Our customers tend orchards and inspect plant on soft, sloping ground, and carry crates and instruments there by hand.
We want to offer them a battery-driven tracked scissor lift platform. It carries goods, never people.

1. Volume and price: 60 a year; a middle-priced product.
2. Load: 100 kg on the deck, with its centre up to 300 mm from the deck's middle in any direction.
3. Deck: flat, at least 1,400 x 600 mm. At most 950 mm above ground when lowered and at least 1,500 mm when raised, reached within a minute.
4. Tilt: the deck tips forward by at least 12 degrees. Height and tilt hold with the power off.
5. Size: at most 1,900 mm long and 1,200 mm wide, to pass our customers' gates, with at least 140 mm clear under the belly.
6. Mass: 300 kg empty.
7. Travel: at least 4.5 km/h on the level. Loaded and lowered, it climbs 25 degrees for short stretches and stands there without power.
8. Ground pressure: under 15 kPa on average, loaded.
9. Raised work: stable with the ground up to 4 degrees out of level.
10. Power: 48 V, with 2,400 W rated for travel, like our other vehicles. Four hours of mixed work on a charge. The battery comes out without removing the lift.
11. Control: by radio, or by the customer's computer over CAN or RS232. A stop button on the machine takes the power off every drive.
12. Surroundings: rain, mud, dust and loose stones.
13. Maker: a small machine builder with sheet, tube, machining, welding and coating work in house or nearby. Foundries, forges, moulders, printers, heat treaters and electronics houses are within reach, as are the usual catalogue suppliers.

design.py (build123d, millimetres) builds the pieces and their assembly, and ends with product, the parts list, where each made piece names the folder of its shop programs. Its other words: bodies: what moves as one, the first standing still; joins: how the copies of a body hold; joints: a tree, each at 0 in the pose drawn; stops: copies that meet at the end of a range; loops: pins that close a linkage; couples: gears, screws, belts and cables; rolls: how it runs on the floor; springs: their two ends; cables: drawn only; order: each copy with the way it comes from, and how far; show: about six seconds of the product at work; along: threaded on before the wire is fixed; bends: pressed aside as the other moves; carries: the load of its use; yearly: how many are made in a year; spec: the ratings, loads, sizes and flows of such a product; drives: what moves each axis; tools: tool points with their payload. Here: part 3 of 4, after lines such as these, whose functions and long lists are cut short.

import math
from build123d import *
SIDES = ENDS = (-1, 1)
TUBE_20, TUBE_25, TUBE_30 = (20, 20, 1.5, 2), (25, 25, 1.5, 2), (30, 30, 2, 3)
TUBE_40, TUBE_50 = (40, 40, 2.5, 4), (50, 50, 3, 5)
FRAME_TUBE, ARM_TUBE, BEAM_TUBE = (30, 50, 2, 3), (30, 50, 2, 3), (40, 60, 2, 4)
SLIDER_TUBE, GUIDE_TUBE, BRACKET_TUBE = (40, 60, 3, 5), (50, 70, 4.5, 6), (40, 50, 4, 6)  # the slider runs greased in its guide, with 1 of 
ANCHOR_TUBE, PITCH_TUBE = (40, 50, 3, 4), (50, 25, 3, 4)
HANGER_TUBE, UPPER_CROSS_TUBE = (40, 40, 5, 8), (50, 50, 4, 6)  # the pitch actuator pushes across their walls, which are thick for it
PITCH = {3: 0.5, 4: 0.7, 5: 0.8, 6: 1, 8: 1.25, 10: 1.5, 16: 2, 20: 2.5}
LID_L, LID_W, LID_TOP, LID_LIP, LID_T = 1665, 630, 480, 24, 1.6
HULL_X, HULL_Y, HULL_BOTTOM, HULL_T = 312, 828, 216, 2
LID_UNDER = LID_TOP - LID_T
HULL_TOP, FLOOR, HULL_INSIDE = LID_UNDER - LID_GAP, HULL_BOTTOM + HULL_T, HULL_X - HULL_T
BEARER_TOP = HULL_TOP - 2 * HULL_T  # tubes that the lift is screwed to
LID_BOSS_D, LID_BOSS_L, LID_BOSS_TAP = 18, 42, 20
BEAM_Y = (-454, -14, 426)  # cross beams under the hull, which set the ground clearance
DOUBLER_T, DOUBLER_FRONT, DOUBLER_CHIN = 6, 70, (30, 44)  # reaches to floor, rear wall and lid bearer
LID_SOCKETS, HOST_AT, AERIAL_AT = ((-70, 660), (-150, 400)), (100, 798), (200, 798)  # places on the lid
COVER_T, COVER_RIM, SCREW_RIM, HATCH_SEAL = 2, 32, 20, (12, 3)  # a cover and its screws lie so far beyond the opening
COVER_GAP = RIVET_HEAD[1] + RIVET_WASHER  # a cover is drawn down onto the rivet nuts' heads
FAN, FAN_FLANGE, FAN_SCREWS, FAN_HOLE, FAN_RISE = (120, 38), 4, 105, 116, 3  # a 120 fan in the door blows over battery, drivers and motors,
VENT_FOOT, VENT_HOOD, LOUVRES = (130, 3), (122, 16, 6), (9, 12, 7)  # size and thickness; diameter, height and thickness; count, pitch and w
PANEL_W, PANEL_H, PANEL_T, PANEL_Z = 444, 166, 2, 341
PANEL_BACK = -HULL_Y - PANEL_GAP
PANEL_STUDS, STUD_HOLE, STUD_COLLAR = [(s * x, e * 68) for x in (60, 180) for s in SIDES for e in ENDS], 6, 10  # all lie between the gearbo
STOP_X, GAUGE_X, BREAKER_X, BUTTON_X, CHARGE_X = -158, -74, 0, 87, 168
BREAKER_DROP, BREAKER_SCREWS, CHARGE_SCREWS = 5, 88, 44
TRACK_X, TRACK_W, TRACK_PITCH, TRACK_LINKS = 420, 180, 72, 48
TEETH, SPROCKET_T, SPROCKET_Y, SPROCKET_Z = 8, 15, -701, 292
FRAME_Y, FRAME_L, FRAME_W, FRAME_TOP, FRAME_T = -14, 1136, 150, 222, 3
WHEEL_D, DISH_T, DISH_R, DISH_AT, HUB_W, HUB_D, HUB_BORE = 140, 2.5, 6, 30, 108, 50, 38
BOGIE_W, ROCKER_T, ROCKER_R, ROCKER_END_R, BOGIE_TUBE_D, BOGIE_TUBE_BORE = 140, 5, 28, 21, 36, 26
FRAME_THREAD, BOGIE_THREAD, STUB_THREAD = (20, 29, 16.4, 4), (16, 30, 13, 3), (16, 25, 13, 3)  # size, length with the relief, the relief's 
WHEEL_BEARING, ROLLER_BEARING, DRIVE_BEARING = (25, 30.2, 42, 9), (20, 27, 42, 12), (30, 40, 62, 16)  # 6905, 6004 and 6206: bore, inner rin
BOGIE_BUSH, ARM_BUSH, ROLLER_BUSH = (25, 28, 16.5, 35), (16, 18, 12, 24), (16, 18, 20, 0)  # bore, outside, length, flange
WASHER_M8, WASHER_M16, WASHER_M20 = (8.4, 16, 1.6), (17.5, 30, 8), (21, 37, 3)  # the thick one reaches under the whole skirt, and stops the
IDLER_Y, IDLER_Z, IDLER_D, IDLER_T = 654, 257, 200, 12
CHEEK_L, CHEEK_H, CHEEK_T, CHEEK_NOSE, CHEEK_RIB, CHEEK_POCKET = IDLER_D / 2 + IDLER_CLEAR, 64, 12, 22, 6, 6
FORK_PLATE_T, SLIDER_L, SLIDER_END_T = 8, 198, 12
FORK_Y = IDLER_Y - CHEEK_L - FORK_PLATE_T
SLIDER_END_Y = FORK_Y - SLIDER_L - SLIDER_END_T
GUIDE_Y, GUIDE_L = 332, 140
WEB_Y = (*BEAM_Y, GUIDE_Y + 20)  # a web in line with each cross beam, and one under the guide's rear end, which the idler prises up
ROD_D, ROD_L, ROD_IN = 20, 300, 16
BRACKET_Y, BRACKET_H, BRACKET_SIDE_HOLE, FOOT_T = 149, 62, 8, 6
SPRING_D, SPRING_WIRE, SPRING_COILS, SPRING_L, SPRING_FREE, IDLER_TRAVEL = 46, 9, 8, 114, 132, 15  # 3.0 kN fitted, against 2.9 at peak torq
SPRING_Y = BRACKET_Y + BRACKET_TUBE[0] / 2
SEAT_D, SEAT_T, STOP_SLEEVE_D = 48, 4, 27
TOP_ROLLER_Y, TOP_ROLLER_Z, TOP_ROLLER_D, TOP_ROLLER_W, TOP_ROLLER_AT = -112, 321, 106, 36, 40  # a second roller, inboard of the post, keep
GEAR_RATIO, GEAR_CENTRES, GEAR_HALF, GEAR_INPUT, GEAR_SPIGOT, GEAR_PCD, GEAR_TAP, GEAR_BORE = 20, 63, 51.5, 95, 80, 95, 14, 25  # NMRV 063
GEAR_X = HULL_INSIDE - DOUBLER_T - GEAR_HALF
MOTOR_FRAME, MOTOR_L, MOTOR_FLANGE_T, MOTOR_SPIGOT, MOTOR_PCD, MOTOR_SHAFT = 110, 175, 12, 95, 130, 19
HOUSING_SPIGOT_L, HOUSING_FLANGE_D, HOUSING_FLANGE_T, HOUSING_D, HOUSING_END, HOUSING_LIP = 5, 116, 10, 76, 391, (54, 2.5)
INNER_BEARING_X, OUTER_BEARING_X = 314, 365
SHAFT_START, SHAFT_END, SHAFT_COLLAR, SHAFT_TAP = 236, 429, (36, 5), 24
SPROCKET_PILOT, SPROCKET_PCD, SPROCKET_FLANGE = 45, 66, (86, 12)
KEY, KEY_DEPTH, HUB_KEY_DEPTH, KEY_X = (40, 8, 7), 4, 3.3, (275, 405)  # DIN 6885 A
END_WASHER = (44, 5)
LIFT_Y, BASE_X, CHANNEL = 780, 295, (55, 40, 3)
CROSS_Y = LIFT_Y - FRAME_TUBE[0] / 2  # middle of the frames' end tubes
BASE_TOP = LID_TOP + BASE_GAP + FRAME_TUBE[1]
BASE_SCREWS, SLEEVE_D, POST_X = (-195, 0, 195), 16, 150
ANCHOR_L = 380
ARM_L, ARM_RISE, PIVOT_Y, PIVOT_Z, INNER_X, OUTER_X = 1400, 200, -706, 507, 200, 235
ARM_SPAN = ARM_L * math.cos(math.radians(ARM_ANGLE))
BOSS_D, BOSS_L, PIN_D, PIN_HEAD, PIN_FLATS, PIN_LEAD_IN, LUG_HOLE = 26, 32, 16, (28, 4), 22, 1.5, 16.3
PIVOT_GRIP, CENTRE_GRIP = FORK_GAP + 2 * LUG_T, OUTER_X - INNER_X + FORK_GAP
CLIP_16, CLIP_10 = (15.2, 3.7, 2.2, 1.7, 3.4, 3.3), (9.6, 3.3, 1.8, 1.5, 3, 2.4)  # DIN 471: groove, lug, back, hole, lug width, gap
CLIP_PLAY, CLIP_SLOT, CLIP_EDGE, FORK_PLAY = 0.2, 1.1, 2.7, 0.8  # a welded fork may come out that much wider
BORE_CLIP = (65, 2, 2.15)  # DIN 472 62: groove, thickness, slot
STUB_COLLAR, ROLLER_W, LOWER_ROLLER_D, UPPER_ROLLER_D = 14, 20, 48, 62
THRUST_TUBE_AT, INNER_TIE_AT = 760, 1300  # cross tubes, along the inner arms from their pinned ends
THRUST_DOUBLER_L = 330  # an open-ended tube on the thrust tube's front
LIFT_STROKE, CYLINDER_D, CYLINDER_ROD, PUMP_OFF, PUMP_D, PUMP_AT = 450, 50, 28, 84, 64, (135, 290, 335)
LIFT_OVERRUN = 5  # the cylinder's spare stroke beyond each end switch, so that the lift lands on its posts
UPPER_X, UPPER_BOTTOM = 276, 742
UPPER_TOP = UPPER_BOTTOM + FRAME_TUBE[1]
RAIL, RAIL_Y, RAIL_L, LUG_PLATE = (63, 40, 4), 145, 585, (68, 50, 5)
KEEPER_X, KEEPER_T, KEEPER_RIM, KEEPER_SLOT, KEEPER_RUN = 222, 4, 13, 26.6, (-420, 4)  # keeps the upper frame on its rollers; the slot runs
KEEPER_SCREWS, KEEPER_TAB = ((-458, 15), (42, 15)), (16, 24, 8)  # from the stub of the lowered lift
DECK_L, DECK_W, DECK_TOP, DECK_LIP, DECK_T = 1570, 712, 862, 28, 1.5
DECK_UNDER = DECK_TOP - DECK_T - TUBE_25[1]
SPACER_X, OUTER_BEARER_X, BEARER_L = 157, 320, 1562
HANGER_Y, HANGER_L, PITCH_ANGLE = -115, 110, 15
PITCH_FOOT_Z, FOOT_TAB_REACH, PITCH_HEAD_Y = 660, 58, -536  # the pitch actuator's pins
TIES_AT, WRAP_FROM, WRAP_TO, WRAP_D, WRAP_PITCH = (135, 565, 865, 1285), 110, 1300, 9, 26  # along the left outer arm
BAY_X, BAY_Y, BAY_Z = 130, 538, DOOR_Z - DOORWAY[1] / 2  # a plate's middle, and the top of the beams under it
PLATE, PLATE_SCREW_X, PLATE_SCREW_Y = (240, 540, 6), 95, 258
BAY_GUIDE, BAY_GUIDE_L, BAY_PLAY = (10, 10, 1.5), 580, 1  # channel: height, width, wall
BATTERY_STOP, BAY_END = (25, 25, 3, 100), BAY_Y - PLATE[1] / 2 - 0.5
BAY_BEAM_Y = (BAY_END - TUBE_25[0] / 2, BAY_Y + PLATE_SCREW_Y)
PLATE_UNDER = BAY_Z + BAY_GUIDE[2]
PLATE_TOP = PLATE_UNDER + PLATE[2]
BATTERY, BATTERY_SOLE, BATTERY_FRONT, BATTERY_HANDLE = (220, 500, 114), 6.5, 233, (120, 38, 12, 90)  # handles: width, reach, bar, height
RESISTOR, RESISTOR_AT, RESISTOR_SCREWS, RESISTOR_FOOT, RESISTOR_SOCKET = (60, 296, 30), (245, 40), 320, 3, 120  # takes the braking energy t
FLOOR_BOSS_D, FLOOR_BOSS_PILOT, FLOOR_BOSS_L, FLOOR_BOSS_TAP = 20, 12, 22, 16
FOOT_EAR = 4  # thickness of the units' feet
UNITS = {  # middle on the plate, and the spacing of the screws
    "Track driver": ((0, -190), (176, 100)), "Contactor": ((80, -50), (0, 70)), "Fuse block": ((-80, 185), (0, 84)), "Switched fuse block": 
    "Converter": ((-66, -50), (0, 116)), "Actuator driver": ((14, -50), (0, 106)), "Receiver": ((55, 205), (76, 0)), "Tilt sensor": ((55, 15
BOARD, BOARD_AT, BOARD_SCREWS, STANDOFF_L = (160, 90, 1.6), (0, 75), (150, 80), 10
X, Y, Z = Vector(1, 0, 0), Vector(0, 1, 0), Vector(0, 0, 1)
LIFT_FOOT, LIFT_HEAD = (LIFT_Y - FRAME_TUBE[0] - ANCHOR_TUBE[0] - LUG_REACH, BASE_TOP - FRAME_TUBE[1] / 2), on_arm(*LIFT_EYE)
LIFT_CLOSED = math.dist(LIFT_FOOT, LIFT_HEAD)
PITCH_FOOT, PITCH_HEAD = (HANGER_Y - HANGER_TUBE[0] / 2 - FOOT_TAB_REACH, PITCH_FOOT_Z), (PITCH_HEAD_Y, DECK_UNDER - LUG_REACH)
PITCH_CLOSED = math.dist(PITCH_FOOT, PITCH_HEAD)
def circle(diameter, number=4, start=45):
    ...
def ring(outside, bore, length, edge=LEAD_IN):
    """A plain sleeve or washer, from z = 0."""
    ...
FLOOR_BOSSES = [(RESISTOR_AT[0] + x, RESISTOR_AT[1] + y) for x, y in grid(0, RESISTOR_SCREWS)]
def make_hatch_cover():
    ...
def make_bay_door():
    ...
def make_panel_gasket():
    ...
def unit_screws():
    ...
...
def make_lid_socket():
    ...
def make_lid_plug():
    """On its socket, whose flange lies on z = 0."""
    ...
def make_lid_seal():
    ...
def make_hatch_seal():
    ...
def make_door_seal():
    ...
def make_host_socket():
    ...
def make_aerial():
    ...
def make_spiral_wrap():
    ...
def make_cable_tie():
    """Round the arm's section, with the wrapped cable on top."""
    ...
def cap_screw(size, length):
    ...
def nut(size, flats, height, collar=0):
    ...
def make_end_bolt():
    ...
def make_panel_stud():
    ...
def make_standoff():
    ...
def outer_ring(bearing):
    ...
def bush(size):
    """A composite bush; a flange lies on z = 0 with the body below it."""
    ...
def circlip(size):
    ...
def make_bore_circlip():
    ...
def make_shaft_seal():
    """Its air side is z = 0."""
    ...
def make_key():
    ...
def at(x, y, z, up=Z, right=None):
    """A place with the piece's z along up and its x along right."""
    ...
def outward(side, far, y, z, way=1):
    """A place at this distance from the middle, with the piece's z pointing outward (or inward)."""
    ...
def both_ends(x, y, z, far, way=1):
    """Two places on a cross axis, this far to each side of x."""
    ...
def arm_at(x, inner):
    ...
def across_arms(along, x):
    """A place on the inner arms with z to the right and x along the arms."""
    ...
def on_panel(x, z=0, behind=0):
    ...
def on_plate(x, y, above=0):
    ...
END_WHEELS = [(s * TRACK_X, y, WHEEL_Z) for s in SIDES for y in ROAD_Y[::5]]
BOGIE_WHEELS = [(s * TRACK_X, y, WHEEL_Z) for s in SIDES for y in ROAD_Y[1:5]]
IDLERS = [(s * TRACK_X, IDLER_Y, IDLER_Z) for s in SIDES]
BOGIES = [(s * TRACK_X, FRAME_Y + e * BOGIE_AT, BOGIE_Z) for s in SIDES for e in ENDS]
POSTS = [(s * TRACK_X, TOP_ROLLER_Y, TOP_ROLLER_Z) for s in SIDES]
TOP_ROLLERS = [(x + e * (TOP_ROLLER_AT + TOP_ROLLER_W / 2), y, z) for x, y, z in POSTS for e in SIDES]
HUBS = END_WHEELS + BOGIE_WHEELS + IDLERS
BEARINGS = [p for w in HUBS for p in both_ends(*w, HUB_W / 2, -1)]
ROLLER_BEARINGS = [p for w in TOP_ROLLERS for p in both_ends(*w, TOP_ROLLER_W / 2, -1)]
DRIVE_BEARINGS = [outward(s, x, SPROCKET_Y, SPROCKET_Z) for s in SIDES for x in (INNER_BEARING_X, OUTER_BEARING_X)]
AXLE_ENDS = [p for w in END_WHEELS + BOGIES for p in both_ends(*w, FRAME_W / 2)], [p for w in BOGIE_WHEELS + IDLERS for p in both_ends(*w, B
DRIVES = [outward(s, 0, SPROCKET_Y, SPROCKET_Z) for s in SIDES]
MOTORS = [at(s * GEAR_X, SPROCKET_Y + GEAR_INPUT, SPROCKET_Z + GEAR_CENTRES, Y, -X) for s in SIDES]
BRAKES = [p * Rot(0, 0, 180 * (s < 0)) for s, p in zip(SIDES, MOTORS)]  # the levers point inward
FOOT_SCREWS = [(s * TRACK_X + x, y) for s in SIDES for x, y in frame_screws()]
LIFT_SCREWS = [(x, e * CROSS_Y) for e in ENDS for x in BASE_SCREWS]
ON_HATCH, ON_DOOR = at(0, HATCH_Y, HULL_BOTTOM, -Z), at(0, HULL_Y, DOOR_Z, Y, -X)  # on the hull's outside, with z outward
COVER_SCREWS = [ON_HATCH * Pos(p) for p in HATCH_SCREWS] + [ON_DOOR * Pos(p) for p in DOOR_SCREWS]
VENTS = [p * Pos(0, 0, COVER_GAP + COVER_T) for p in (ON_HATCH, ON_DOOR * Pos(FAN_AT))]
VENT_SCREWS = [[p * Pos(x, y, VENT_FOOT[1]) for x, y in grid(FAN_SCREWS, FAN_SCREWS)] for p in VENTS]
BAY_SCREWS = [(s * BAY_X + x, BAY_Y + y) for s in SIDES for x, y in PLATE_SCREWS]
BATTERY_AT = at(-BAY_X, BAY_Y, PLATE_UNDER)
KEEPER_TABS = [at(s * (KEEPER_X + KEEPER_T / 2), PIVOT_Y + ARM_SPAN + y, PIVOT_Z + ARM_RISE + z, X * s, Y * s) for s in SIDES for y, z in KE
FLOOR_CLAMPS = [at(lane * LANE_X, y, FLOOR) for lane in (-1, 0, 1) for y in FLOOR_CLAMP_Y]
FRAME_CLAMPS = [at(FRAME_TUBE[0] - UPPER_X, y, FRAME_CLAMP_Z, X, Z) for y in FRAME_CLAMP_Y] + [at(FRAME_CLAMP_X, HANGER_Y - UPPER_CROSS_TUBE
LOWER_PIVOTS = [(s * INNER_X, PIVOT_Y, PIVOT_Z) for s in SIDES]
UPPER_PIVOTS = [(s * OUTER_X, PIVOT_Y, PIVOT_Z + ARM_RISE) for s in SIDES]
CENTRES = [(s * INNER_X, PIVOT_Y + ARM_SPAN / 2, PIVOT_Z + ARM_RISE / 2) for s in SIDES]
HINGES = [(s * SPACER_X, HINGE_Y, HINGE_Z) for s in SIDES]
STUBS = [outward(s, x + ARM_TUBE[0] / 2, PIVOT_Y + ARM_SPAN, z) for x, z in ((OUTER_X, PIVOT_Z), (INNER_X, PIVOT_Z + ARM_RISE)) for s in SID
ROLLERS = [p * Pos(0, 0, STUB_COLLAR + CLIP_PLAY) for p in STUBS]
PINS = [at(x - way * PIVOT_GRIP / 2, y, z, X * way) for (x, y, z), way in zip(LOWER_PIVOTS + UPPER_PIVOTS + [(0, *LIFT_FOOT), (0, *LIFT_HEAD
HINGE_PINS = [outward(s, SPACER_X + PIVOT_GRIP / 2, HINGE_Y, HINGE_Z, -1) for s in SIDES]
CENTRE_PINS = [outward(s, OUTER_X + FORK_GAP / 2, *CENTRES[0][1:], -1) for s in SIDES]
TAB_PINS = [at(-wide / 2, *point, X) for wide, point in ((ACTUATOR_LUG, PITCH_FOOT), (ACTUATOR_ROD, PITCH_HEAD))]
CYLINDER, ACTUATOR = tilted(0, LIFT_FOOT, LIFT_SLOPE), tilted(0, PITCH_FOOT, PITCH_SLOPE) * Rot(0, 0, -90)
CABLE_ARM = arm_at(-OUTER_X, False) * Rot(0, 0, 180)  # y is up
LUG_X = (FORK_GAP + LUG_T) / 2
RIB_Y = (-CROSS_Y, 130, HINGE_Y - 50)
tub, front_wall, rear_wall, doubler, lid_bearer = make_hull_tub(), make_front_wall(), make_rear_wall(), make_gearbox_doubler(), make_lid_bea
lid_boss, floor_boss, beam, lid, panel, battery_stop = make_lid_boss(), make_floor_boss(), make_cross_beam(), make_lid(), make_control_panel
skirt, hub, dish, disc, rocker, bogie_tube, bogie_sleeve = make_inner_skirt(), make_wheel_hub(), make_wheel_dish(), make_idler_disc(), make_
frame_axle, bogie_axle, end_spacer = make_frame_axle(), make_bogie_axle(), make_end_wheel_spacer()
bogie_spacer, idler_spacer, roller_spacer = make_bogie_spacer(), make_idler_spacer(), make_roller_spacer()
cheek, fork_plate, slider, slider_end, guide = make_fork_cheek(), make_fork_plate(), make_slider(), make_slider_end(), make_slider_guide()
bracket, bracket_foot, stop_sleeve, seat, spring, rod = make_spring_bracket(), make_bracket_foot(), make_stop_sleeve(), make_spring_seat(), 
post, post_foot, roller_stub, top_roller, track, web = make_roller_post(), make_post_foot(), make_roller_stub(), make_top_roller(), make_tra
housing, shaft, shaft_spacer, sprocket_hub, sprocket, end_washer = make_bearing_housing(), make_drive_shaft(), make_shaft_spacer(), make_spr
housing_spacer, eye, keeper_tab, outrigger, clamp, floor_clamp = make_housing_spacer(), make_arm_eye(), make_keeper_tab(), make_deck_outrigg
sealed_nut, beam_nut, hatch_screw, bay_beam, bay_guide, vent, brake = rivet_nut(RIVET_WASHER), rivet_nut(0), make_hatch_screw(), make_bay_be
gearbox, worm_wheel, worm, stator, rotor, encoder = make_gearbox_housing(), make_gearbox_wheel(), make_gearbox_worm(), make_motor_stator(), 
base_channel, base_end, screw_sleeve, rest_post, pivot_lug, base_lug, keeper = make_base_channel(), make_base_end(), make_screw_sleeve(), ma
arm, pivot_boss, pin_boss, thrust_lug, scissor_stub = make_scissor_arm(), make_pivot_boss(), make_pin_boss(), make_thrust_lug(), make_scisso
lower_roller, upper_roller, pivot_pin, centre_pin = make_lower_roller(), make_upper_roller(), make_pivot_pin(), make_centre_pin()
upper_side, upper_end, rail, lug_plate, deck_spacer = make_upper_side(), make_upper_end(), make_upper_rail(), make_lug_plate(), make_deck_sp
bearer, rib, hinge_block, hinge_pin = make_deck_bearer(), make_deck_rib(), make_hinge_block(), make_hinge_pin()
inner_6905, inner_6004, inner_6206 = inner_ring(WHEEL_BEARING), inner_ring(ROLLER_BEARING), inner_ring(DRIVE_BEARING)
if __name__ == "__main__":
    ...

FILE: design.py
    outer_6905, outer_6004, outer_6206 = outer_ring(WHEEL_BEARING), outer_ring(ROLLER_BEARING), outer_ring(DRIVE_BEARING)
    bogie_bush, arm_bush, roller_bush, clip_16, clip_10 = bush(BOGIE_BUSH), bush(ARM_BUSH), bush(ROLLER_BUSH), circlip(CLIP_16), circlip(CLIP_10)
    bore_clip, seal, key, end_bolt, stud, standoff, tie = make_bore_circlip(), make_shaft_seal(), make_key(), make_end_bolt(), make_panel_stud(), make_standoff(), make_cable_tie()
    lock_20, nut_16, nut_20, nut_8, nut_5, nut_3 = nut(20, 30, 18, 6), nut(16, 24, 14.8, 4.8), nut(20, 30, 18), nut(8, 13, 6.8, 2.4), nut(5, 8, 4.7, 1.5), nut(3, 5.5, 2.4, 1.6)
    jam_nut, nut_4, thin_nut, aerial_nut = nut(20, 30, 10), nut(4, 7, 3.2, 1.8), nut(16, 19, 3), nut(8, 13, 4)
    washer_8, washer_16, washer_20 = [ring(outside, bore, thickness, 0) for bore, outside, thickness in (WASHER_M8, WASHER_M16, WASHER_M20)]
    lid_socket, lid_plug, fuse_block, gauge_key = make_lid_socket(), make_lid_plug(), make_fuse_block(), make_gauge_key()
    m3x6, m3x10, m4x10, m6x12, m6x16 = cap_screw(3, 6), cap_screw(3, 10), cap_screw(4, 10), cap_screw(6, 12), cap_screw(6, 16)
    m4x12, m4x50, m6x20 = cap_screw(4, 12), cap_screw(4, 50), cap_screw(6, 20)
    m8x22, m8x25, m8x30, m10x25, m10x70 = cap_screw(8, 22), cap_screw(8, 25), cap_screw(8, 30), cap_screw(10, 25), cap_screw(10, 70)
    assembly = Compound(children=[
        Location() * tub,  # Hull tub-1
        Location((0, HULL_Y, 0)) * front_wall,  # Front wall-1
        Location((0, -HULL_Y, 0), (0, 0, 180)) * rear_wall,  # Rear wall-1
        *[at(s * (HULL_INSIDE - DOUBLER_T / 2) - DOUBLER_T / 2, SPROCKET_Y, SPROCKET_Z, X) * doubler for s in SIDES],  # Gearbox doubler
        *[at(0, e * CROSS_Y, BEARER_TOP - TUBE_30[1] / 2, X) * lid_bearer for e in ENDS],  # Lid bearer
        *[at(x, y, LID_UNDER - LID_BOSS_L) * lid_boss for x, y in LIFT_SCREWS],  # Lid boss
        *[p * sealed_nut for p in COVER_SCREWS],  # Rivet nut
        ON_HATCH * Pos(0, 0, COVER_GAP) * make_hatch_cover(),  # Hatch cover-1
        ON_HATCH * Pos(0, 0, COVER_GAP - HATCH_SEAL[1]) * make_hatch_seal(),  # Hatch seal-1
        ON_DOOR * Pos(0, 0, COVER_GAP) * make_bay_door(),  # Bay door-1
        ON_DOOR * Pos(0, 0, COVER_GAP - HATCH_SEAL[1]) * make_door_seal(),  # Door seal-1
        *[p * Pos(0, 0, COVER_GAP + COVER_T) * hatch_screw for p in COVER_SCREWS],  # Hatch screw
        *[p * vent for p in VENTS],  # Vent
        VENTS[1] * Location((0, 0, -COVER_T), (180, 0, 0)) * make_fan(),  # Fan-1
        *[p * m4x12 for p in VENT_SCREWS[0]],  # Vent screw
        *[p * m4x50 for p in VENT_SCREWS[1]],  # Fan screw
        *[p * Location((0, 0, -VENT_FOOT[1] - COVER_T - more), (180, 0, 0)) * nut_4 for places, more in zip(VENT_SCREWS, (0, FAN[1])) for p in places],  # Vent nut
        *[at(x, y, FLOOR) * floor_boss for x, y in FLOOR_BOSSES],  # Floor boss
        *[at(0, y, BAY_Z - TUBE_25[1] / 2, X) * bay_beam for y in BAY_BEAM_Y],  # Bay beam
        *[at(s * BAY_X + e * (PLATE[0] / 2 + BAY_PLAY + BAY_GUIDE[2]), BAY_END - TUBE_25[0] + BAY_GUIDE_L / 2, BAY_Z + BAY_GUIDE[0] / 2, Y, Z * -e) * bay_guide for s in SIDES for e in SIDES],  # Bay guide
        *[at(s * BAY_X, BAY_END, BAY_Z, -X, -Y) * battery_stop for s in SIDES],  # Battery stop
        *[at(x, y, BAY_Z) * beam_nut for x, y in BAY_SCREWS],  # Beam nut
        *[at(FRAME_W / 2 - TRACK_X, y, HULL_BOTTOM - BEAM_TUBE[1] / 2, X) * beam for y in BEAM_Y],  # Cross beam
        *[at(s * (TRACK_X - (FRAME_W - FRAME_T) / 2) - FRAME_T / 2, FRAME_Y, 0, X) * skirt for s in SIDES],  # Inner skirt
        *[at(s * TRACK_X, y + FRAME_T / 2, HULL_BOTTOM - BEAM_TUBE[1], -Y) * web for s in SIDES for y in WEB_Y],  # Frame web
        at(-TRACK_X, FRAME_Y, 0) * make_left_frame(),  # Left frame-1
        at(TRACK_X, FRAME_Y, 0) * make_right_frame(),  # Right frame-1
        *[at(s * TRACK_X, GUIDE_Y, IDLER_Z, Y) * guide for s in SIDES],  # Slider guide
        at(0, 0, LID_UNDER, -Z) * make_lid_seal(),  # Lid seal-1
        at(0, 0, LID_TOP) * lid,  # Lid-1

        *[at(*w, X) * hub for w in HUBS],  # Wheel hub
        *[p * dish for w in END_WHEELS + BOGIE_WHEELS for p in both_ends(*w, DISH_AT)],  # Wheel dish
        *[at(x - IDLER_T / 2, y, z, X) * disc for x, y, z in IDLERS],  # Idler disc
        *[p * inner_6905 for p in BEARINGS],  # Wheel bearing inner
        *[p * outer_6905 for p in BEARINGS],  # Wheel bearing outer
        *[p * end_spacer for w in END_WHEELS for p in both_ends(*w, END_REACH, -1)],  # End wheel spacer
        *[p * bogie_spacer for w in BOGIE_WHEELS for p in both_ends(*w, BOGIE_REACH, -1)],  # Bogie spacer
        *[p * idler_spacer for w in IDLERS for p in both_ends(*w, IDLER_REACH, -1)],  # Idler spacer
        *[at(*w, X) * frame_axle for w in END_WHEELS + BOGIES],  # Frame axle
        *[at(*w, X) * bogie_axle for w in BOGIE_WHEELS + IDLERS],  # Bogie axle
        *[p * washer_20 for p in AXLE_ENDS[0]],  # Frame washer
        *[p * washer_16 for p in AXLE_ENDS[1]],  # Bogie washer
        *[p * Pos(0, 0, WASHER_M20[2]) * lock_20 for p in AXLE_ENDS[0]],  # Frame nut
        *[p * Pos(0, 0, WASHER_M16[2]) * nut_16 for p in AXLE_ENDS[1]],  # Bogie nut
        *[at(x + e * (BOGIE_W - ROCKER_T) / 2 - ROCKER_T / 2, y, z, X) * rocker for x, y, z in BOGIES for e in SIDES],  # Rocker
        *[at(x - BOGIE_W / 2, y, z, X) * bogie_tube for x, y, z in BOGIES],  # Bogie tube
        *[p * bogie_bush for w in BOGIES for p in both_ends(*w, BOGIE_W / 2)],  # Bogie bush
        *[at(x - END_REACH, y, z, X) * bogie_sleeve for x, y, z in BOGIES],  # Bogie sleeve

        *[p * cheek for w in IDLERS for p in both_ends(*w, BOGIE_W / 2 - CHEEK_T)],  # Fork cheek
        *[at(s * TRACK_X, FORK_Y, IDLER_Z, Y) * fork_plate for s in SIDES],  # Fork plate
        *[at(s * TRACK_X, FORK_Y, IDLER_Z, -Y) * slider for s in SIDES],  # Slider
        *[at(s * TRACK_X, SLIDER_END_Y, IDLER_Z, Y) * slider_end for s in SIDES],  # Slider end
        *[at(s * TRACK_X, SLIDER_END_Y + ROD_IN, IDLER_Z, Y) * rod for s in SIDES],  # Tension rod
        *[at(s * TRACK_X, SLIDER_END_Y, IDLER_Z, -Y) * jam_nut for s in SIDES],  # Jam nut
        *[at(s * TRACK_X, SPRING_Y + SPRING_L + SEAT_T, IDLER_Z, Y) * nut_20 for s in SIDES],  # Tension nut
        *[at(s * TRACK_X, SPRING_Y - BRACKET_TUBE[0] - WASHER_M20[2], IDLER_Z, -Y) * lock_20 for s in SIDES],  # Rod lock nut
        *[at(s * TRACK_X, SPRING_Y - BRACKET_TUBE[0], IDLER_Z, -Y) * washer_20 for s in SIDES],  # Tension washer
        *[at(s * TRACK_X, SPRING_Y + SPRING_L, IDLER_Z, Y) * seat for s in SIDES],  # Spring seat
        *[at(s * TRACK_X, SPRING_Y, IDLER_Z, Y) * spring for s in SIDES],  # Track spring
        *[at(s * TRACK_X, SPRING_Y, IDLER_Z, Y) * stop_sleeve for s in SIDES],  # Stop sleeve
        *[at(s * TRACK_X, BRACKET_Y, FRAME_TOP + FOOT_T, Z, Y) * bracket for s in SIDES],  # Spring bracket
        *[at(s * TRACK_X, BRACKET_Y, FRAME_TOP) * bracket_foot for s in SIDES],  # Bracket foot
        *[at(s * TRACK_X, TOP_ROLLER_Y, FRAME_TOP + FOOT_T) * post for s in SIDES],  # Roller post
        *[at(s * TRACK_X, TOP_ROLLER_Y, FRAME_TOP) * post_foot for s in SIDES],  # Post foot
        *[at(*p, X) * roller_stub for p in POSTS],  # Roller stub
        *[at(*w, X) * top_roller for w in TOP_ROLLERS],  # Top roller
        *[p * inner_6004 for p in ROLLER_BEARINGS],  # Roller bearing inner
        *[p * outer_6004 for p in ROLLER_BEARINGS],  # Roller bearing outer
        *[at(x - TOP_ROLLER_W / 2 + ROLLER_BEARING[3], y, z, X) * roller_spacer for x, y, z in TOP_ROLLERS],  # Roller spacer
        *[p * nut_16 for w in POSTS for p in both_ends(*w, TOP_ROLLER_AT + TOP_ROLLER_W)],  # Roller nut
        *[at(x, y, FRAME_TOP + FOOT_T) * washer_8 for x, y in FOOT_SCREWS],  # Foot washer
        *[at(x, y, FRAME_TOP + FOOT_T + WASHER_M8[2]) * m8x25 for x, y in FOOT_SCREWS],  # Foot screw
        *[at(x, y, FRAME_TOP - FRAME_T, -Z) * nut_8 for x, y in FOOT_SCREWS],  # Foot nut
        *[at(s * TRACK_X, 0, 0) * track for s in SIDES],  # Track

        *[at(s * GEAR_X, SPROCKET_Y, SPROCKET_Z, X) * gearbox for s in SIDES],  # Gearbox housing
        *[at(s * GEAR_X, SPROCKET_Y, SPROCKET_Z, X) * worm_wheel for s in SIDES],  # Gearbox wheel
        *[p * worm for p in MOTORS],  # Gearbox worm
        *[p * stator for p in MOTORS],  # Motor stator
        *[p * rotor for p in MOTORS],  # Motor rotor
        *[p * brake for p in BRAKES],  # Motor brake
        *[p * encoder for p in MOTORS],  # Motor encoder
        *[p * Pos(x, y, MOTOR_FLANGE_T) * m8x22 for p in MOTORS for x, y in circle(MOTOR_PCD)],  # Motor screw
        *[p * housing for p in DRIVES],  # Bearing housing
        *[p * Pos(x, y, HULL_X + HOUSING_FLANGE_T) * m8x30 for p in DRIVES for x, y in circle(GEAR_PCD)],  # Housing screw
        *[p * inner_6206 for p in DRIVE_BEARINGS],  # Drive bearing inner
        *[p * outer_6206 for p in DRIVE_BEARINGS],  # Drive bearing outer
        *[p * Pos(0, 0, INNER_BEARING_X - BORE_CLIP[1]) * bore_clip for p in DRIVES],  # Bore circlip
        *[outward(s, HOUSING_END, SPROCKET_Y, SPROCKET_Z, -1) * seal for s in SIDES],  # Shaft seal
        *[p * shaft for p in DRIVES],  # Drive shaft
        *[p * Pos(0, 0, INNER_BEARING_X + DRIVE_BEARING[3]) * shaft_spacer for p in DRIVES],  # Shaft spacer
        *[p * Pos(0, 0, INNER_BEARING_X + DRIVE_BEARING[3]) * housing_spacer for p in DRIVES],  # Housing spacer
        *[p * at(d / 2 - KEY_DEPTH, 0, z, X, Z) * key for p in DRIVES for z, d in zip(KEY_X, (GEAR_BORE, DRIVE_BEARING[0]))],  # Key
        *[p * sprocket_hub for p in DRIVES],  # Sprocket hub
        *[p * Pos(0, 0, TRACK_X - SPROCKET_T / 2) * sprocket for p in DRIVES],  # Sprocket
        *[p * Pos(x, y, TRACK_X + SPROCKET_T / 2) * m10x25 for p in DRIVES for x, y in circle(SPROCKET_PCD)],  # Sprocket screw
        *[p * Pos(0, 0, SHAFT_END + 1) * end_washer for p in DRIVES],  # End washer
        *[p * Pos(0, 0, SHAFT_END + 1 + END_WASHER[1]) * end_bolt for p in DRIVES],  # End bolt

        *[at(s * BASE_X, 0, LID_TOP + CHANNEL[0] / 2, Y, Z * -s) * base_channel for s in SIDES],  # Base channel
        *[at(0, e * CROSS_Y, BASE_TOP - FRAME_TUBE[1] / 2, X * -e, Y * -e) * base_end for e in ENDS],  # Base end
        *[at(x, y, LID_TOP) * screw_sleeve for x, y in LIFT_SCREWS],  # Screw sleeve
        *[at(x, y, BASE_TOP) * m10x70 for x, y in LIFT_SCREWS],  # Lift screw
        *[at(s * POST_X, e * CROSS_Y, BASE_TOP) * rest_post for e in ENDS for s in SIDES],  # Rest post
        at(-ANCHOR_L / 2, LIFT_Y - FRAME_TUBE[0] - ANCHOR_TUBE[0] / 2, LIFT_FOOT[1], X) * make_anchor_beam(),  # Anchor beam-1
        *[at(x + e * LUG_X, y, z, X) * base_lug for x, y, z in LOWER_PIVOTS for e in SIDES],  # Base lug
        *[at(x + e * LUG_X, y, z, X, way) * pivot_lug for (x, y, z), way in zip([(0, *LIFT_FOOT)] + UPPER_PIVOTS + HINGES, (-Y, -Z, -Z, Z, Z)) for e in SIDES],  # Pivot lug
        *[arm_at(s * x, x == INNER_X) * arm for x in (INNER_X, OUTER_X) for s in SIDES],  # Scissor arm
        *[at(x - BOSS_L / 2, y, z, X) * eye for x, y, z in LOWER_PIVOTS + UPPER_PIVOTS],  # Arm eye
        *[at(x - BOSS_L / 2, y, z, X) * pivot_boss for x, y, z in CENTRES],  # Pivot boss
        *[p * pin_boss for p in CENTRE_PINS],  # Pin boss
        *[p * arm_bush for w in LOWER_PIVOTS + CENTRES + UPPER_PIVOTS + HINGES for p in both_ends(*w, BOSS_L / 2)],  # Pivot bush
        across_arms(THRUST_TUBE_AT, ARM_TUBE[0] / 2 - INNER_X) * make_thrust_tube(),  # Thrust tube-1
        across_arms(THRUST_TUBE_AT + (TUBE_50[0] + FRAME_TUBE[0]) / 2, -THRUST_DOUBLER_L / 2) * make_thrust_doubler(),  # Thrust doubler-1
        *[across_arms(THRUST_TUBE_AT, s * LUG_X) * thrust_lug for s in SIDES],  # Thrust lug
        across_arms(INNER_TIE_AT, ARM_TUBE[0] / 2 - INNER_X) * make_inner_tie(),  # Inner tie-1
        *[p * scissor_stub for p in STUBS],  # Scissor stub
        *[p * lower_roller for p in ROLLERS[:2]],  # Lower roller
        *[p * upper_roller for p in ROLLERS[2:]],  # Upper roller
        *[p * roller_bush for p in ROLLERS],  # Roller bush
        *[p * pivot_pin for p in PINS],  # Pivot pin
        *[p * hinge_pin for p in HINGE_PINS],  # Hinge pin
        *[p * centre_pin for p in CENTRE_PINS],  # Centre pin
        *[p * Pos(0, 0, grip + CLIP_PLAY) * clip_16 for places, grip in ((PINS + HINGE_PINS, PIVOT_GRIP + FORK_PLAY), (CENTRE_PINS, CENTRE_GRIP - 0.5), (ROLLERS, ROLLER_W)) for p in places],  # Circlip
        CYLINDER * make_cylinder_barrel(),  # Cylinder barrel-1
        CYLINDER * Pos(-PUMP_OFF, 0, 0) * make_cylinder_motor(),  # Cylinder motor-1
        CYLINDER * Pos(-PUMP_OFF, 0, PUMP_AT[0] + 60) * make_cylinder_band(),  # Cylinder band-1
        CYLINDER * Pos(0, 0, LIFT_CLOSED) * make_cylinder_rod(),  # Cylinder rod-1
        CABLE_ARM * Pos(0, (ARM_TUBE[1] + WRAP_D) / 2, WRAP_FROM) * make_spiral_wrap(),  # Spiral wrap-1
        *[CABLE_ARM * Pos(0, 0, z) * tie for z in TIES_AT],  # Cable tie

        *[at(s * (UPPER_X - FRAME_TUBE[0] / 2), 0, UPPER_TOP - FRAME_TUBE[1] / 2, Y, X * -s) * upper_side for s in SIDES],  # Upper side
        *[at(0, e * CROSS_Y, UPPER_TOP - FRAME_TUBE[1] / 2, X, Y * -e) * upper_end for e in ENDS],  # Upper end
        at(FRAME_TUBE[0] - UPPER_X, HANGER_Y, UPPER_TOP - UPPER_CROSS_TUBE[1] / 2, X) * make_upper_cross(),  # Upper cross-1
        at(0, HANGER_Y, UPPER_BOTTOM, -Z) * make_hanger(),  # Hanger-1
        *[at(s * UPPER_X, RAIL_Y + RAIL_L / 2, UPPER_BOTTOM, Y * -s, X * -s) * rail for s in SIDES],  # Upper rail
        *[at(s * KEEPER_X, PIVOT_Y + ARM_SPAN, PIVOT_Z + ARM_RISE, X) * keeper for s in SIDES],  # Keeper
        *[p * keeper_tab for p in KEEPER_TABS],  # Keeper tab
        *[p * Location((0, 0, -KEEPER_T), (180, 0, 0)) * m6x12 for p in KEEPER_TABS],  # Keeper screw
        *[at(s * (UPPER_X - LUG_PLATE[0] / 2), PIVOT_Y, UPPER_BOTTOM, -Z) * lug_plate for s in SIDES],  # Lug plate
        *[at(s * SPACER_X, -CROSS_Y, UPPER_TOP) * deck_spacer for s in SIDES],  # Deck spacer
        at(0, -CROSS_Y, UPPER_TOP) * make_middle_spacer(),  # Middle spacer-1
        at(0, 0, DECK_TOP) * make_deck(),  # Deck-1
        *[at(s * x, -BEARER_L / 2, DECK_UNDER + TUBE_25[1] / 2, Y) * bearer for x in (SPACER_X, OUTER_BEARER_X) for s in SIDES],  # Deck bearer
        *[at(TUBE_25[0] / 2 - SPACER_X, y, DECK_UNDER + TUBE_25[1] / 2, X) * rib for y in RIB_Y],  # Deck rib
        at(TUBE_25[0] / 2 - SPACER_X, PITCH_HEAD_Y, DECK_UNDER + TUBE_25[1] / 2, X) * make_pitch_rib(),  # Pitch rib-1
        *[outward(s, SPACER_X + TUBE_25[0] / 2, y, DECK_UNDER + TUBE_25[1] / 2) * outrigger for s in SIDES for y in (RIB_Y[0], PITCH_HEAD_Y, RIB_Y[-1])],  # Deck outrigger
        *[at(x - BOSS_L / 2, y, z, X) * hinge_block for x, y, z in HINGES],  # Hinge block

        at(0, *PITCH_FOOT, X, -Y) * make_foot_tab(),  # Foot tab-1
        at(0, *PITCH_HEAD, X, -Z) * make_head_tab(),  # Head tab-1
        ACTUATOR * make_actuator_housing(),  # Actuator housing-1
        ACTUATOR * make_actuator_motor(),  # Actuator motor-1
        ACTUATOR * Pos(0, 0, PITCH_CLOSED) * make_actuator_rod(),  # Actuator rod-1
        TAB_PINS[0] * make_foot_pin(),  # Foot pin-1
        TAB_PINS[1] * make_head_pin(),  # Head pin-1
        *[p * Pos(0, 0, grip + CLIP_PLAY) * clip_10 for p, grip in zip(TAB_PINS, (ACTUATOR_LUG, ACTUATOR_ROD))],  # Small circlip

        BATTERY_AT * make_battery(),  # Battery-1
        BATTERY_AT * Pos(BATTERY_MOUTH) * make_battery_plug(),  # Battery plug-1
        on_plate(0, 0, -PLATE[2]) * make_electronics_plate(),  # Electronics plate-1
        *[at(x, y, PLATE_TOP if x > 0 else PLATE_UNDER + BATTERY_SOLE) * m6x20 for x, y in BAY_SCREWS],  # Bay screw
        at(*RESISTOR_AT, FLOOR + FLOOR_BOSS_L) * make_brake_resistor(),  # Brake resistor-1
        *[at(x, y, FLOOR + FLOOR_BOSS_L + RESISTOR_FOOT) * m6x16 for x, y in FLOOR_BOSSES],  # Floor screw
        on_plate(*UNITS["Track driver"][0]) * make_track_driver(),  # Track driver-1
        on_plate(*UNITS["Contactor"][0]) * make_contactor(),  # Contactor-1
        on_plate(*UNITS["Fuse block"][0]) * fuse_block,  # Fuse block-1
        on_plate(*UNITS["Switched fuse block"][0]) * fuse_block,  # Switched fuse block-1
        on_plate(*UNITS["Converter"][0]) * make_converter(),  # Converter-1
        on_plate(*UNITS["Actuator driver"][0]) * make_actuator_driver(),  # Actuator driver-1
        on_plate(*UNITS["Receiver"][0]) * make_receiver(),  # Receiver-1
        on_plate(*UNITS["Tilt sensor"][0]) * make_tilt_sensor(),  # Tilt sensor-1
        *[on_plate(x, y, FOOT_EAR) * m4x10 for x, y in unit_screws()],  # Unit screw
        *[on_plate(x, y) * standoff for x, y in board_screws()],  # Standoff
        on_plate(*BOARD_AT, STANDOFF_L) * make_controller_board(),  # Controller board-1
        *[on_plate(x, y, STANDOFF_L + BOARD[2]) * m3x6 for x, y in board_screws()],  # Board screw
        on_panel(0) * panel,  # Control panel-1
        at(0, PANEL_BACK, PANEL_Z, Y) * make_panel_gasket(),  # Panel gasket-1
        *[at(x, PANEL_BACK, PANEL_Z + z, Y) * stud for x, z in PANEL_STUDS],  # Panel stud
        *[at(x, HULL_T - HULL_Y, PANEL_Z + z, Y) * nut_5 for x, z in PANEL_STUDS],  # Panel nut
        on_panel(STOP_X) * make_stop_body(),  # Stop body-1
        on_panel(STOP_X) * make_stop_head(),  # Stop head-1
        on_panel(STOP_X, 0, PANEL_T + 6) * make_stop_nut(),  # Stop nut-1
        on_panel(STOP_X) * make_stop_contacts(),  # Stop contacts-1
        on_panel(GAUGE_X) * make_gauge_case(),  # Gauge case-1
        on_panel(GAUGE_X) * make_gauge_display(),  # Gauge display-1
        *[on_panel(GAUGE_X + 23, e * 6.5, -2.5) * gauge_key for e in ENDS],  # Gauge key
        on_panel(BREAKER_X, -BREAKER_DROP) * make_breaker_frame(),  # Breaker frame-1
        on_panel(BREAKER_X, -BREAKER_DROP) * make_breaker(),  # Breaker-1
        on_panel(BREAKER_X, -BREAKER_DROP) * make_breaker_handle(),  # Breaker handle-1
        on_panel(BREAKER_X, -BREAKER_DROP) * make_breaker_flap(),  # Breaker flap-1
        on_panel(BREAKER_X, -BREAKER_DROP) * make_breaker_knob(),  # Breaker knob-1
        *[at(BREAKER_X, PANEL_BACK, PANEL_Z - BREAKER_DROP + e * BREAKER_SCREWS / 2, Y) * m4x10 for e in ENDS],  # Breaker screw
        on_panel(BUTTON_X) * make_power_button(),  # Power button-1
        on_panel(CHARGE_X) * make_charge_socket(),  # Charge socket-1
        *[on_panel(CHARGE_X + s * CHARGE_SCREWS / 2, 0, -3) * m3x10 for s in SIDES],  # Socket screw
        *[at(CHARGE_X + s * CHARGE_SCREWS / 2, PANEL_BACK, PANEL_Z, Y) * nut_3 for s in SIDES],  # Socket nut
        *[p * clamp for p in FRAME_CLAMPS],  # Cable clamp
        *[p * floor_clamp for p in FLOOR_CLAMPS],  # Floor clamp
        *[at(*p, LID_TOP) * lid_socket for p in LID_SOCKETS],  # Lid socket
        *[at(*p, LID_TOP) * lid_plug for p in LID_SOCKETS],  # Lid plug
        at(*HOST_AT, LID_TOP) * make_host_socket(),  # Host socket-1
        *[p * thin_nut for p in (at(BUTTON_X, PANEL_BACK, PANEL_Z, Y), *[at(*p, LID_UNDER, -Z) for p in (HOST_AT, *LID_SOCKETS)])],  # Thin nut
        at(*AERIAL_AT, LID_TOP) * make_aerial(),  # Aerial-1
        at(*AERIAL_AT, LID_UNDER, -Z) * aerial_nut,  # Aerial nut-1
    ])


# ---- The product ----

RED, BLACK, ZINC = "#d81420 paint", "black paint", "zinc steel"
S235, S355, DC01, C45 = "mild steel S235", "structural steel S355", "steel DC01", "steel C45"


def thread(size, start, end, male=False, pitch=None):
    """Between two points, or two heights on the piece's axis."""
    start, end = [p if isinstance(p, tuple) else (0, 0, p) for p in (start, end)]
    return {"male": male, "d": size, "pitch": pitch or PITCH[size], "from": start, "to": end}


def made(material, finish, *names, **more):
    return {name: {"folder": name.lower().replace(" ", "_"), "material": material, "finish": finish, **more} for name in names}


def bought(name, material, finish, grams, **more):
    return {"bought": name, "material": material, "finish": finish, "grams": grams, **more}


def axle_threads(width, size, length, _, run_out):
    return [thread(size, e * (width / 2 - 1 + run_out), e * (width / 2 - 1 + length), True) for e in ENDS]


GEARBOX = "worm gearbox NMRV 063, 20:1, hollow shaft 25, input 19"
MOTOR = "brushless brake motor 48 V 1200 W, 3000 rpm, 3.8 N m, 110 frame, with Hall sensors, encoder, winding thermistor and spring-applied brake of 6 N m (48 V 25 W, release lever)"
LIFT_UNIT = f"electro-hydraulic linear actuator 24 V 10 A, 8000 N, 10 mm/s, stroke {LIFT_STROKE + 2 * LIFT_OVERRUN}, {LIFT_CLOSED - LIFT_OVERRUN:.0f} between pins drawn in, with check valves, linear stroke sensor 0-5 V and adjustable end switches"
PITCH_UNIT = f"self-locking screw actuator with eyes slotted {ACTUATOR_SLOT}, side outlet for its lead, linear stroke sensor 0-5 V and adjustable end switches, 24 V 4 A, 6000 N, 5 mm/s, stroke 200"
STOP_UNIT, GAUGE_UNIT = "emergency stop switch for a 22 mm hole, with a flat twist-release head of 30 mm and 2 NC contacts, 3 A", "battery gauge 8 to 100 V with LCD, snap-in 58 x 28"
BREAKER_UNIT = "two-pole DC circuit breaker 150 A in a splash-proof window"

PIECES = {
    **made(S235, RED, "Hull tub", "Front wall", "Rear wall", "Gearbox doubler", "Lid bearer", "Hatch cover", "Bay door", "Bay beam", "Bay guide", "Battery stop", "Cross beam", "Inner skirt", "Frame web", "Left frame", "Right frame",
           "Slider guide", "Spring bracket", "Bracket foot", "Stop sleeve", "Base channel", "Base end", "Screw sleeve", "Rest post", "Anchor beam", "Base lug", "Pivot lug",
           "Scissor arm", "Thrust tube", "Thrust doubler", "Thrust lug", "Inner tie", "Upper side", "Upper end", "Upper cross", "Hanger", "Upper rail", "Lug plate",
           "Deck spacer", "Middle spacer", "Deck bearer", "Deck rib", "Pitch rib", "Deck outrigger", "Hinge block", "Foot tab", "Head tab", "Keeper"),
    **made(S355, RED, "Arm eye", "Pivot boss", "Pin boss", "Scissor stub"),
    **made(DC01, RED, "Lid", "Deck", "Control panel"),
    **made(S235, RED, "Lid boss", threads=[thread(10, LID_BOSS_L, LID_BOSS_L - LID_BOSS_TAP)]),
    **made(S235, RED, "Keeper tab", threads=[thread(6, 0, KEEPER_TAB[2])]),
    **made(S235, RED, "Floor boss", threads=[thread(6, FLOOR_BOSS_L, FLOOR_BOSS_L - FLOOR_BOSS_TAP)]),
    **made(C45, RED, "Lower roller", "Upper roller", "Pivot pin", "Centre pin"),
    **made(S235, BLACK, "Wheel hub", "Idler disc", "Rocker", "Bogie tube", "Fork cheek", "Fork plate", "Slider", "Roller post", "Post foot"),
    **made(S235, BLACK, "Slider end", threads=[thread(ROD_D, 0, SLIDER_END_T)]),
    **made(DC01, BLACK, "Wheel dish"),
    **made(S355, BLACK, "Roller stub", threads=[thread(STUB_THREAD[0], e * (TOP_ROLLER_AT + TOP_ROLLER_W - 1), e * (TOP_ROLLER_AT + TOP_ROLLER_W - STUB_THREAD[3] + STUB_THREAD[1]), True) for e in ENDS]),
    **made(C45, ZINC, "Frame axle", threads=axle_threads(FRAME_W, *FRAME_THREAD)),
    **made(C45, ZINC, "Bogie axle", threads=axle_threads(BOGIE_W, *BOGIE_THREAD)),
    **made(S355, ZINC, "End wheel spacer", "Bogie spacer", "Idler spacer", "Roller spacer", "Bogie sleeve", "Shaft spacer", "Housing spacer"),
    **made(C45, ZINC, "Hinge pin", "Foot pin", "Head pin"),
    **made(S235, ZINC, "Spring seat", "End washer"),
    **made(C45, BLACK, "Bearing housing"),
    **made(C45, "blackened steel", "Drive shaft", threads=[thread(10, SHAFT_END, SHAFT_END - SHAFT_TAP)]),
    **made(C45, "blackened steel", "Sprocket hub", threads=[thread(10, (*p, TRACK_X - SPROCKET_T / 2), (*p, TRACK_X - SPROCKET_T / 2 - SPROCKET_FLANGE[1])) for p in circle(SPROCKET_PCD)]),
    **made("wear steel 450 HB", BLACK, "Sprocket"),
    **made("spring steel", "blackened steel", "Track spring"),
    **made("PA6", "#f1ecd8 plastic", "Top roller"),
    **made("foam", "black rubber", "Panel gasket"),
    **made("aluminium 6061-T6", "aluminium", "Electronics plate", threads=[thread(size, (*p, PLATE[2]), (*p, 0)) for size, places in ((4, unit_screws()), (3, board_screws())) for p in places]),
    **made("FR4", "green", "Controller board"),

    "Track": bought("rubber track 180 x 72 x 48, endless belt with steel cores and cords", "rubber NR", "#34373a rubber", 19000),
    "Gearbox housing": bought(GEARBOX, "aluminium A380", "aluminium", 3400, threads=[
        *[thread(8, (*p, s * GEAR_HALF), (*p, s * (GEAR_HALF - GEAR_TAP))) for p in circle(GEAR_PCD) for s in SIDES],
        *[thread(8, (GEAR_INPUT, GEAR_CENTRES + y, z), (GEAR_INPUT - 12, GEAR_CENTRES + y, z)) for y, z in circle(MOTOR_PCD)]]),
    "Gearbox wheel": bought(GEARBOX, "phosphor bronze", "bronze", 2100),
    "Gearbox worm": bought(GEARBOX, "case-hardening steel 16MnCr5", "steel", 700),
    "Motor stator": bought(MOTOR, "aluminium, steel and copper", BLACK, 4200),
    "Motor rotor": bought(MOTOR, "steel", "steel", 1500),
    "Motor brake": bought(MOTOR, "steel and copper", ZINC, 1500),
    "Motor encoder": bought(MOTOR, "aluminium", "black plastic", 200),
    "Cylinder barrel": bought(LIFT_UNIT, "aluminium and steel", "aluminium", 3600),
    "Cylinder motor": bought(LIFT_UNIT, "steel", BLACK, 1700),
    "Cylinder band": bought(LIFT_UNIT, "stainless steel", "stainless steel", 30),
    "Cylinder rod": bought(LIFT_UNIT, "steel", "chrome", 2200),
    "Actuator housing": bought(PITCH_UNIT, "aluminium and zinc", "black anodised aluminium", 963),
    "Actuator motor": bought(PITCH_UNIT, "steel", BLACK, 525),
    "Actuator rod": bought(PITCH_UNIT, "stainless steel", "chrome", 652),
    "Battery": bought("lithium battery pack 48 V 50 Ah, 175 A peak, in a slide-in case with handles, protection board, thermistor and SB175 socket", "steel and lithium cells", "blue paint", 14000),
    "Battery plug": bought("keyed two-pole plug SB175, 175 A, for 35 mm2", "PC", "grey plastic", 150),
    "Track driver": bought("two-channel brushless motor driver 48 V, 80 A peak a channel, with battery current limit, thermistor inputs, brake chopper and CAN", "aluminium", "black anodised aluminium", 1300),
    "Brake resistor": bought("aluminium-clad braking resistor 2.2 ohm 500 W with thermal switch", "aluminium", "aluminium", 850),
    "Contactor": bought("DC contactor 200 A, coil 48 V 4 W", "PA6-GF30", "black plastic", 400),
    "Fuse block": bought("two-way blade fuse block 80 V with one plus stud and a minus bar, fuses 5 and 15 A", "PA6-GF30", "black plastic", 90),
    "Switched fuse block": bought("two-way blade fuse block 80 V with one plus stud and a minus bar, fuses 15 and 3 A", "PA6-GF30", "black plastic", 90),
    "Tilt sensor": bought("two-axis inclinometer 45 degrees, 5 V, CAN", "aluminium", "black anodised aluminium", 70),
    "Fan": bought("axial fan 120 x 120 x 38, 48 V 10 W, 220 m3/h, IP55", "PBT-GF30", "black plastic", 300),
    "Vent": bought("louvred filter grille for a 120 fan, IP54", "ABS", "black plastic", 70),
    "Converter": bought("DC converter 48 V to 24 V 20 A, potted", "aluminium", "aluminium", 550),
    "Actuator driver": bought("two-channel reversing DC motor driver 24 V 15 A, with set current limits and terminals for two stroke sensors", "aluminium", "blue anodised aluminium", 200),
    "Receiver": bought("radio receiver 2.4 GHz, 5 V, PPM, range 300 m", "ABS", "black plastic", 30),
    "Aerial": bought("stub aerial 2.4 GHz on an M8 stud", "TPE", "black plastic", 15, threads=[thread(8, 0, -10, True)]),
    "Host socket": bought("round panel socket M16, 6 poles, 5 A, with dust cap", "zinc", "nickel", 14, threads=[thread(16, 0, -12, True, 1)]),
    "Lid socket": bought("keyed round panel socket M16, 5 poles, 15 A, IP67", "zinc", "nickel", 14, threads=[thread(16, 0, -12, True, 1), thread(16, 2.5, 13, True, 1)]),
    "Lid plug": bought("keyed round cable plug M16 with coupling ring and gland, 5 poles, 15 A, IP67", "PA6", "black plastic", 16, threads=[thread(16, 4, 13, False, 1)]),
    "Thin nut": bought("thin panel nut M16 x 1", "brass", "nickel", 2.4, threads=[thread(16, 0, 3, False, 1)]),
    "Stop body": bought(STOP_UNIT, "PA6", "chrome", 14, threads=[thread(22, -13, -0.5, True, 1.5)]),
    "Stop head": bought(STOP_UNIT, "PA6", "red plastic", 9),
    "Stop nut": bought(STOP_UNIT, "PA6", "grey plastic", 4, threads=[thread(22, 0, 6, False, 1.5)]),
    "Stop contacts": bought(STOP_UNIT, "PA6", "grey plastic", 28),
    "Gauge case": bought(GAUGE_UNIT, "ABS", "black plastic", 18),
    "Gauge display": bought(GAUGE_UNIT, "glass", "grey plastic", 2),
    "Gauge key": bought(GAUGE_UNIT, "ABS", "white plastic", 0.1),
    "Breaker frame": bought(BREAKER_UNIT, "ABS", "white plastic", 30, threads=[thread(4, (0, e * BREAKER_SCREWS / 2, 0), (0, e * BREAKER_SCREWS / 2, 10)) for e in ENDS]),
    "Breaker": bought(BREAKER_UNIT, "PA6", "light grey plastic", 260),
    "Breaker handle": bought(BREAKER_UNIT, "PA6", "red plastic", 3),
    "Breaker flap": bought(BREAKER_UNIT, "PC", "clear", 18),
    "Breaker knob": bought(BREAKER_UNIT, "PA6", "black plastic", 2),
    "Power button": bought("stainless latching push button, 16 mm barrel, 3 A", "stainless steel 304", "stainless steel", 16, threads=[thread(16, 0, -15, True, 1)]),
    "Charge socket": bought("flanged charging socket 60 V 15 A with rubber cap", "PA6", "black plastic", 20),
    "Lid seal": bought("self-adhesive closed-cell EPDM foam tape 12 x 6, 4.5 m", "foam", "black rubber", 48),
    "Hatch seal": bought("self-adhesive closed-cell EPDM foam tape 12 x 3, 1.2 m", "foam", "black rubber", 6.5),
    "Door seal": bought("self-adhesive closed-cell EPDM foam tape 12 x 3, 1.4 m", "foam", "black rubber", 7.5),
    "Floor clamp": bought("self-adhesive latching cable clamp 50 x 13, base 56 x 25", "PA6", "black plastic", 5),
    "Cable clamp": bought("self-adhesive latching cable clamp 19 x 10, base 25 x 25", "PA6", "black plastic", 2.3),
    "Spiral wrap": bought("spiral cable wrap 9 mm", "HDPE", "#b8141c plastic", 22, flexible=True),
    "Cable tie": bought("nylon cable tie 4.8 wide, 250 long", "PA6", "#d81420 plastic", 1.8, flexible=True),

    "Wheel bearing inner": bought("sealed ball bearing 6905-2RS, 25 x 42 x 9", "bearing steel 100Cr6", "steel", 14),
    "Wheel bearing outer": bought("sealed ball bearing 6905-2RS, 25 x 42 x 9", "bearing steel 100Cr6", "steel", 28),
    "Roller bearing inner": {"bought": "BEARING 6004"}, "Roller bearing outer": {"bought": "BEARING 6004"},
    "Drive bearing inner": bought("sealed ball bearing 6206-2RS, 30 x 62 x 16", "bearing steel 100Cr6", "steel", 60),
    "Drive bearing outer": bought("sealed ball bearing 6206-2RS, 30 x 62 x 16", "bearing steel 100Cr6", "steel", 140),
    "Bogie bush": bought("flanged composite bush 25 x 28 x 16.5, flange 35", "mild steel strip with sintered bronze and PTFE lining", "tin-plated steel", 19.35),
    "Pivot bush": bought("flanged composite bush 16 x 18 x 12, flange 24", "mild steel strip with sintered bronze and PTFE lining", "tin-plated steel", 6.29),
    "Roller bush": bought("wrapped composite bush 16 x 18 x 20", "mild steel strip with sintered bronze and PTFE lining", "tin-plated steel", 8.01),
    "Shaft seal": bought("rotary shaft seal 45 x 62 x 7, type AS, nbr", "rubber", "black rubber", 20),
    "Circlip": bought("shaft circlip DIN 471 16 x 1, groove 15.2 x 1.1", "spring steel", "blackened spring steel", 0.76, flexible=True),
    "Small circlip": bought("shaft circlip DIN 471 10 x 1, groove 9.6 x 1.1", "spring steel", "blackened spring steel", 0.43, flexible=True),
    "Bore circlip": bought("bore circlip DIN 472 62 x 2, groove 65 x 2.15", "spring steel", "blackened spring steel", 12, flexible=True),
    "Key": bought("parallel key DIN6885 A 8 x 7 x 40, steel C45", C45, "bright steel", 17),
    "Panel stud": bought("wide-flange weld stud M5 x 12, flange 10 x 1, steel 4.8, copper plated", S235, "copper plated steel", 2.2, threads=[thread(5, 2, 12, True)]),
    "Rivet nut": bought("closed-end blind rivet nut M6, flat head 13 x 1.5 on a sealing washer of 0.5, sheet 0.5-3, steel", S235, ZINC, 6.5, threads=[thread(6, -4.5, -16)]),
    "Beam nut": bought("closed-end blind rivet nut M6, flat head 13 x 1.5, sheet 0.5-3, steel", S235, ZINC, 6.3, threads=[thread(6, -4.5, -16)]),
    "Standoff": bought("hexagon standoff M3 x 10, male-female, 5.5 across flats, brass", "brass", "brass", 2, threads=[thread(3, 0, -6, True), thread(3, STANDOFF_L, 2)]),
    "Frame nut": {"bought": "ISO7040 M20", "finish": RED}, "Frame washer": {"bought": "ISO7089 M20", "finish": RED},
    "Bogie nut": {"bought": "ISO7040 M16", "finish": "blackened steel"}, "Bogie washer": bought("thick washer DIN 7989 for M16, 17.5 x 30 x 8", S235, "blackened steel", 29),
    "Tension rod": {"bought": f"ROD M20x{ROD_L}", "finish": "blackened steel"}, "Jam nut": {"bought": "ISO4035 M20", "finish": "blackened steel"},
    "Tension nut": {"bought": "ISO4032 M20", "finish": "blackened steel"}, "Foot screw": {"bought": "ISO4762 M8x25", "finish": "blackened steel"},
    "Lift screw": {"bought": "ISO4762 M10x70", "finish": RED}, "Rod lock nut": {"bought": "ISO7040 M20", "finish": "blackened steel"},
    **{name: {"bought": size} for name, size in {
        "Roller nut": "ISO7040 M16", "Tension washer": "ISO7089 M20", "Foot washer": "ISO7089 M8", "Foot nut": "ISO7040 M8", "Motor screw": "ISO4762 M8x22", "Housing screw": "ISO4762 M8x30",
        "Bay screw": "ISO4762 M6x20", "Vent screw": "ISO4762 M4x12", "Fan screw": "ISO4762 M4x50", "Vent nut": "ISO10511 M4",
        "Sprocket screw": "ISO4762 M10x25", "End bolt": "ISO4017 M10x25", "Floor screw": "ISO4762 M6x16", "Unit screw": "ISO4762 M4x10", "Board screw": "ISO4762 M3x6",
        "Panel nut": "ISO7040 M5", "Hatch screw": "ISO7380 M6x16", "Keeper screw": "ISO4762 M6x12", "Breaker screw": "ISO4762 M4x10", "Socket screw": "ISO4762 M3x10", "Socket nut": "ISO10511 M3", "Aerial nut": "ISO4035 M8"}.items()},
}

BODIES, JOINTS, JOINS, STOPS, COUPLES, SPRINGS, DRIVEN, ORDER = {"hull": []}, [], [], [], [], [], [], []
SIDE_NAMES = ("left", "right")


def n(piece, *numbers):
    return [f"{piece}-{k}" for k in numbers]


def nth(piece, k, each=2):
    """The k-th set of that many copies."""
    return n(piece, *range(each * (k - 1) + 1, each * k + 1))


def join(kind, one, others):
    JOINS.extend([a, b, kind] for a in one for b in others)


def joint(name, on, copies, point, axis=X, kind="hinge", **more):
    BODIES.setdefault(name, []).extend(copies)
    JOINTS.append({"name": name, "type": kind, "on": on, "moves": name, "at": point, "axis": axis, **more})


def put(copies, way=None, travel=60):
    """Steps that bring these copies, one by one, from that side."""
    return [{"put": [copy], **({"from": way, "travel": travel} if way else {})} for copy in copies]


def put_all(copies, way, travel=60):
    return [{"put": copies, "from": way, "travel": travel}]


def put_pair(copies, travel=60):
    """The left copy comes from the left, the right one from the right."""
    return [step for copy, s in zip(copies, SIDES) for step in put([copy], X * s, travel)]


def group(name, steps):
    ORDER.append({"group": name, "steps": steps})
    return [f"@{name}"]


def bearing(kind, k):
    return n(f"{kind} bearing outer", k) + n(f"{kind} bearing inner", k)


def on_bearings(kind, k, name, hub, rims, on, point):
    """Presses the k-th pair of bearings of that kind into a hub, and gives it its joint."""
    join("press", hub, nth(f"{kind} bearing outer", k))
    joint(name, on, hub + rims + nth(f"{kind} bearing outer", k), point)
    BODIES.setdefault(on, []).extend(nth(f"{kind} bearing inner", k))
    return put_all(bearing(kind, 2 * k - 1), -X, 30), put_all(bearing(kind, 2 * k), X, 30)


def wheel(k, name, rims, spacers, on, point):
    """Welds up the k-th wheel, presses in its bearings and pushes a spacer through each, so that it goes into its fork as one."""
    hub = n("Wheel hub", k)
    join("weld", hub, rims)
    left, right = on_bearings("Wheel", k, name, hub, rims, on, point)
    BODIES[on] += spacers
    return group(name, put(hub) + put_pair(rims, 90) + left + right + put_pair(spacers, 70))


def pin_through(axle, k, kind, side):
    """An axle goes in from outside and takes a washer and a lock nut at each end: 80 N m on M20, 60 on M16."""
    return put(axle, X * side, 220) + put_pair(nth(f"{kind} washer", k), 30) + put_pair(nth(f"{kind} nut", k), 30)


# The chassis is welded and coated first. Welds are MIG, but for the panel's studs; the hull's seams and the deck's corners are welded shut.
# Every screw in a tapped hole and every plain nut is set with medium thread locker; the bearing housings, the lid's sleeves and the
# devices of panel and lid are bedded in sealant. Neither is listed among the joins
TUB, FRAMES = n("Hull tub", 1), ["Left frame-1", "Right frame-1"]
join("weld", TUB, n("Front wall", 1) + n("Rear wall", 1) + n("Gearbox doubler", 1, 2) + n("Lid bearer", 1, 2) + n("Cross beam", 1, 2, 3))
join("weld", n("Gearbox doubler", 1, 2), n("Rear wall", 1) + n("Lid bearer", 1))
join("weld", n("Cross beam", 1, 2, 3), n("Inner skirt", 1, 2))
join("weld", TUB, n("Bay beam", 1, 2) + n("Floor boss", 1, 2))
join("weld", n("Bay beam", 1, 2), nth("Bay guide", 1, 4))
join("weld", n("Bay beam", 1), n("Battery stop", 1, 2))
ORDER += put(TUB) + put(n("Gearbox doubler", 1, 2), -Y, 220) + put(n("Floor boss", 1, 2), Z, 300)
ORDER += put(group("bay frame", put(n("Bay beam", 1)) + put(n("Bay guide", 1), Z) + put(n("Bay beam", 2), -Z) + put(n("Bay guide", 2, 3, 4) + n("Battery stop", 1, 2), Z)), Y, 620)
for k, e in enumerate(ENDS, 1):
    join("weld", n("Lid bearer", k), nth("Lid boss", k, 3))
    ORDER += [{"put": group(f"lid bearer {k}", put(n("Lid bearer", k)) + put(nth("Lid boss", k, 3), Z)), "from": Y * e, "travel": 100}]
ORDER += put(n("Front wall", 1), Y) + put(n("Rear wall", 1), -Y) + put(n("Cross beam", 1, 2, 3), -Z, 80) + put_pair(n("Inner skirt", 1, 2)) + put_pair(FRAMES)
for k in (1, 2):
    join("weld", [FRAMES[k - 1]], TUB + n("Inner skirt", k) + n("Slider guide", k))
    join("weld", [FRAMES[k - 1]] + n("Inner skirt", k), nth("Frame web", k, len(WEB_Y)))
ORDER += put(nth("Frame web", 1, 2 * len(WEB_Y)), -Z, 180) + put(n("Slider guide", 1, 2), Z, 300)
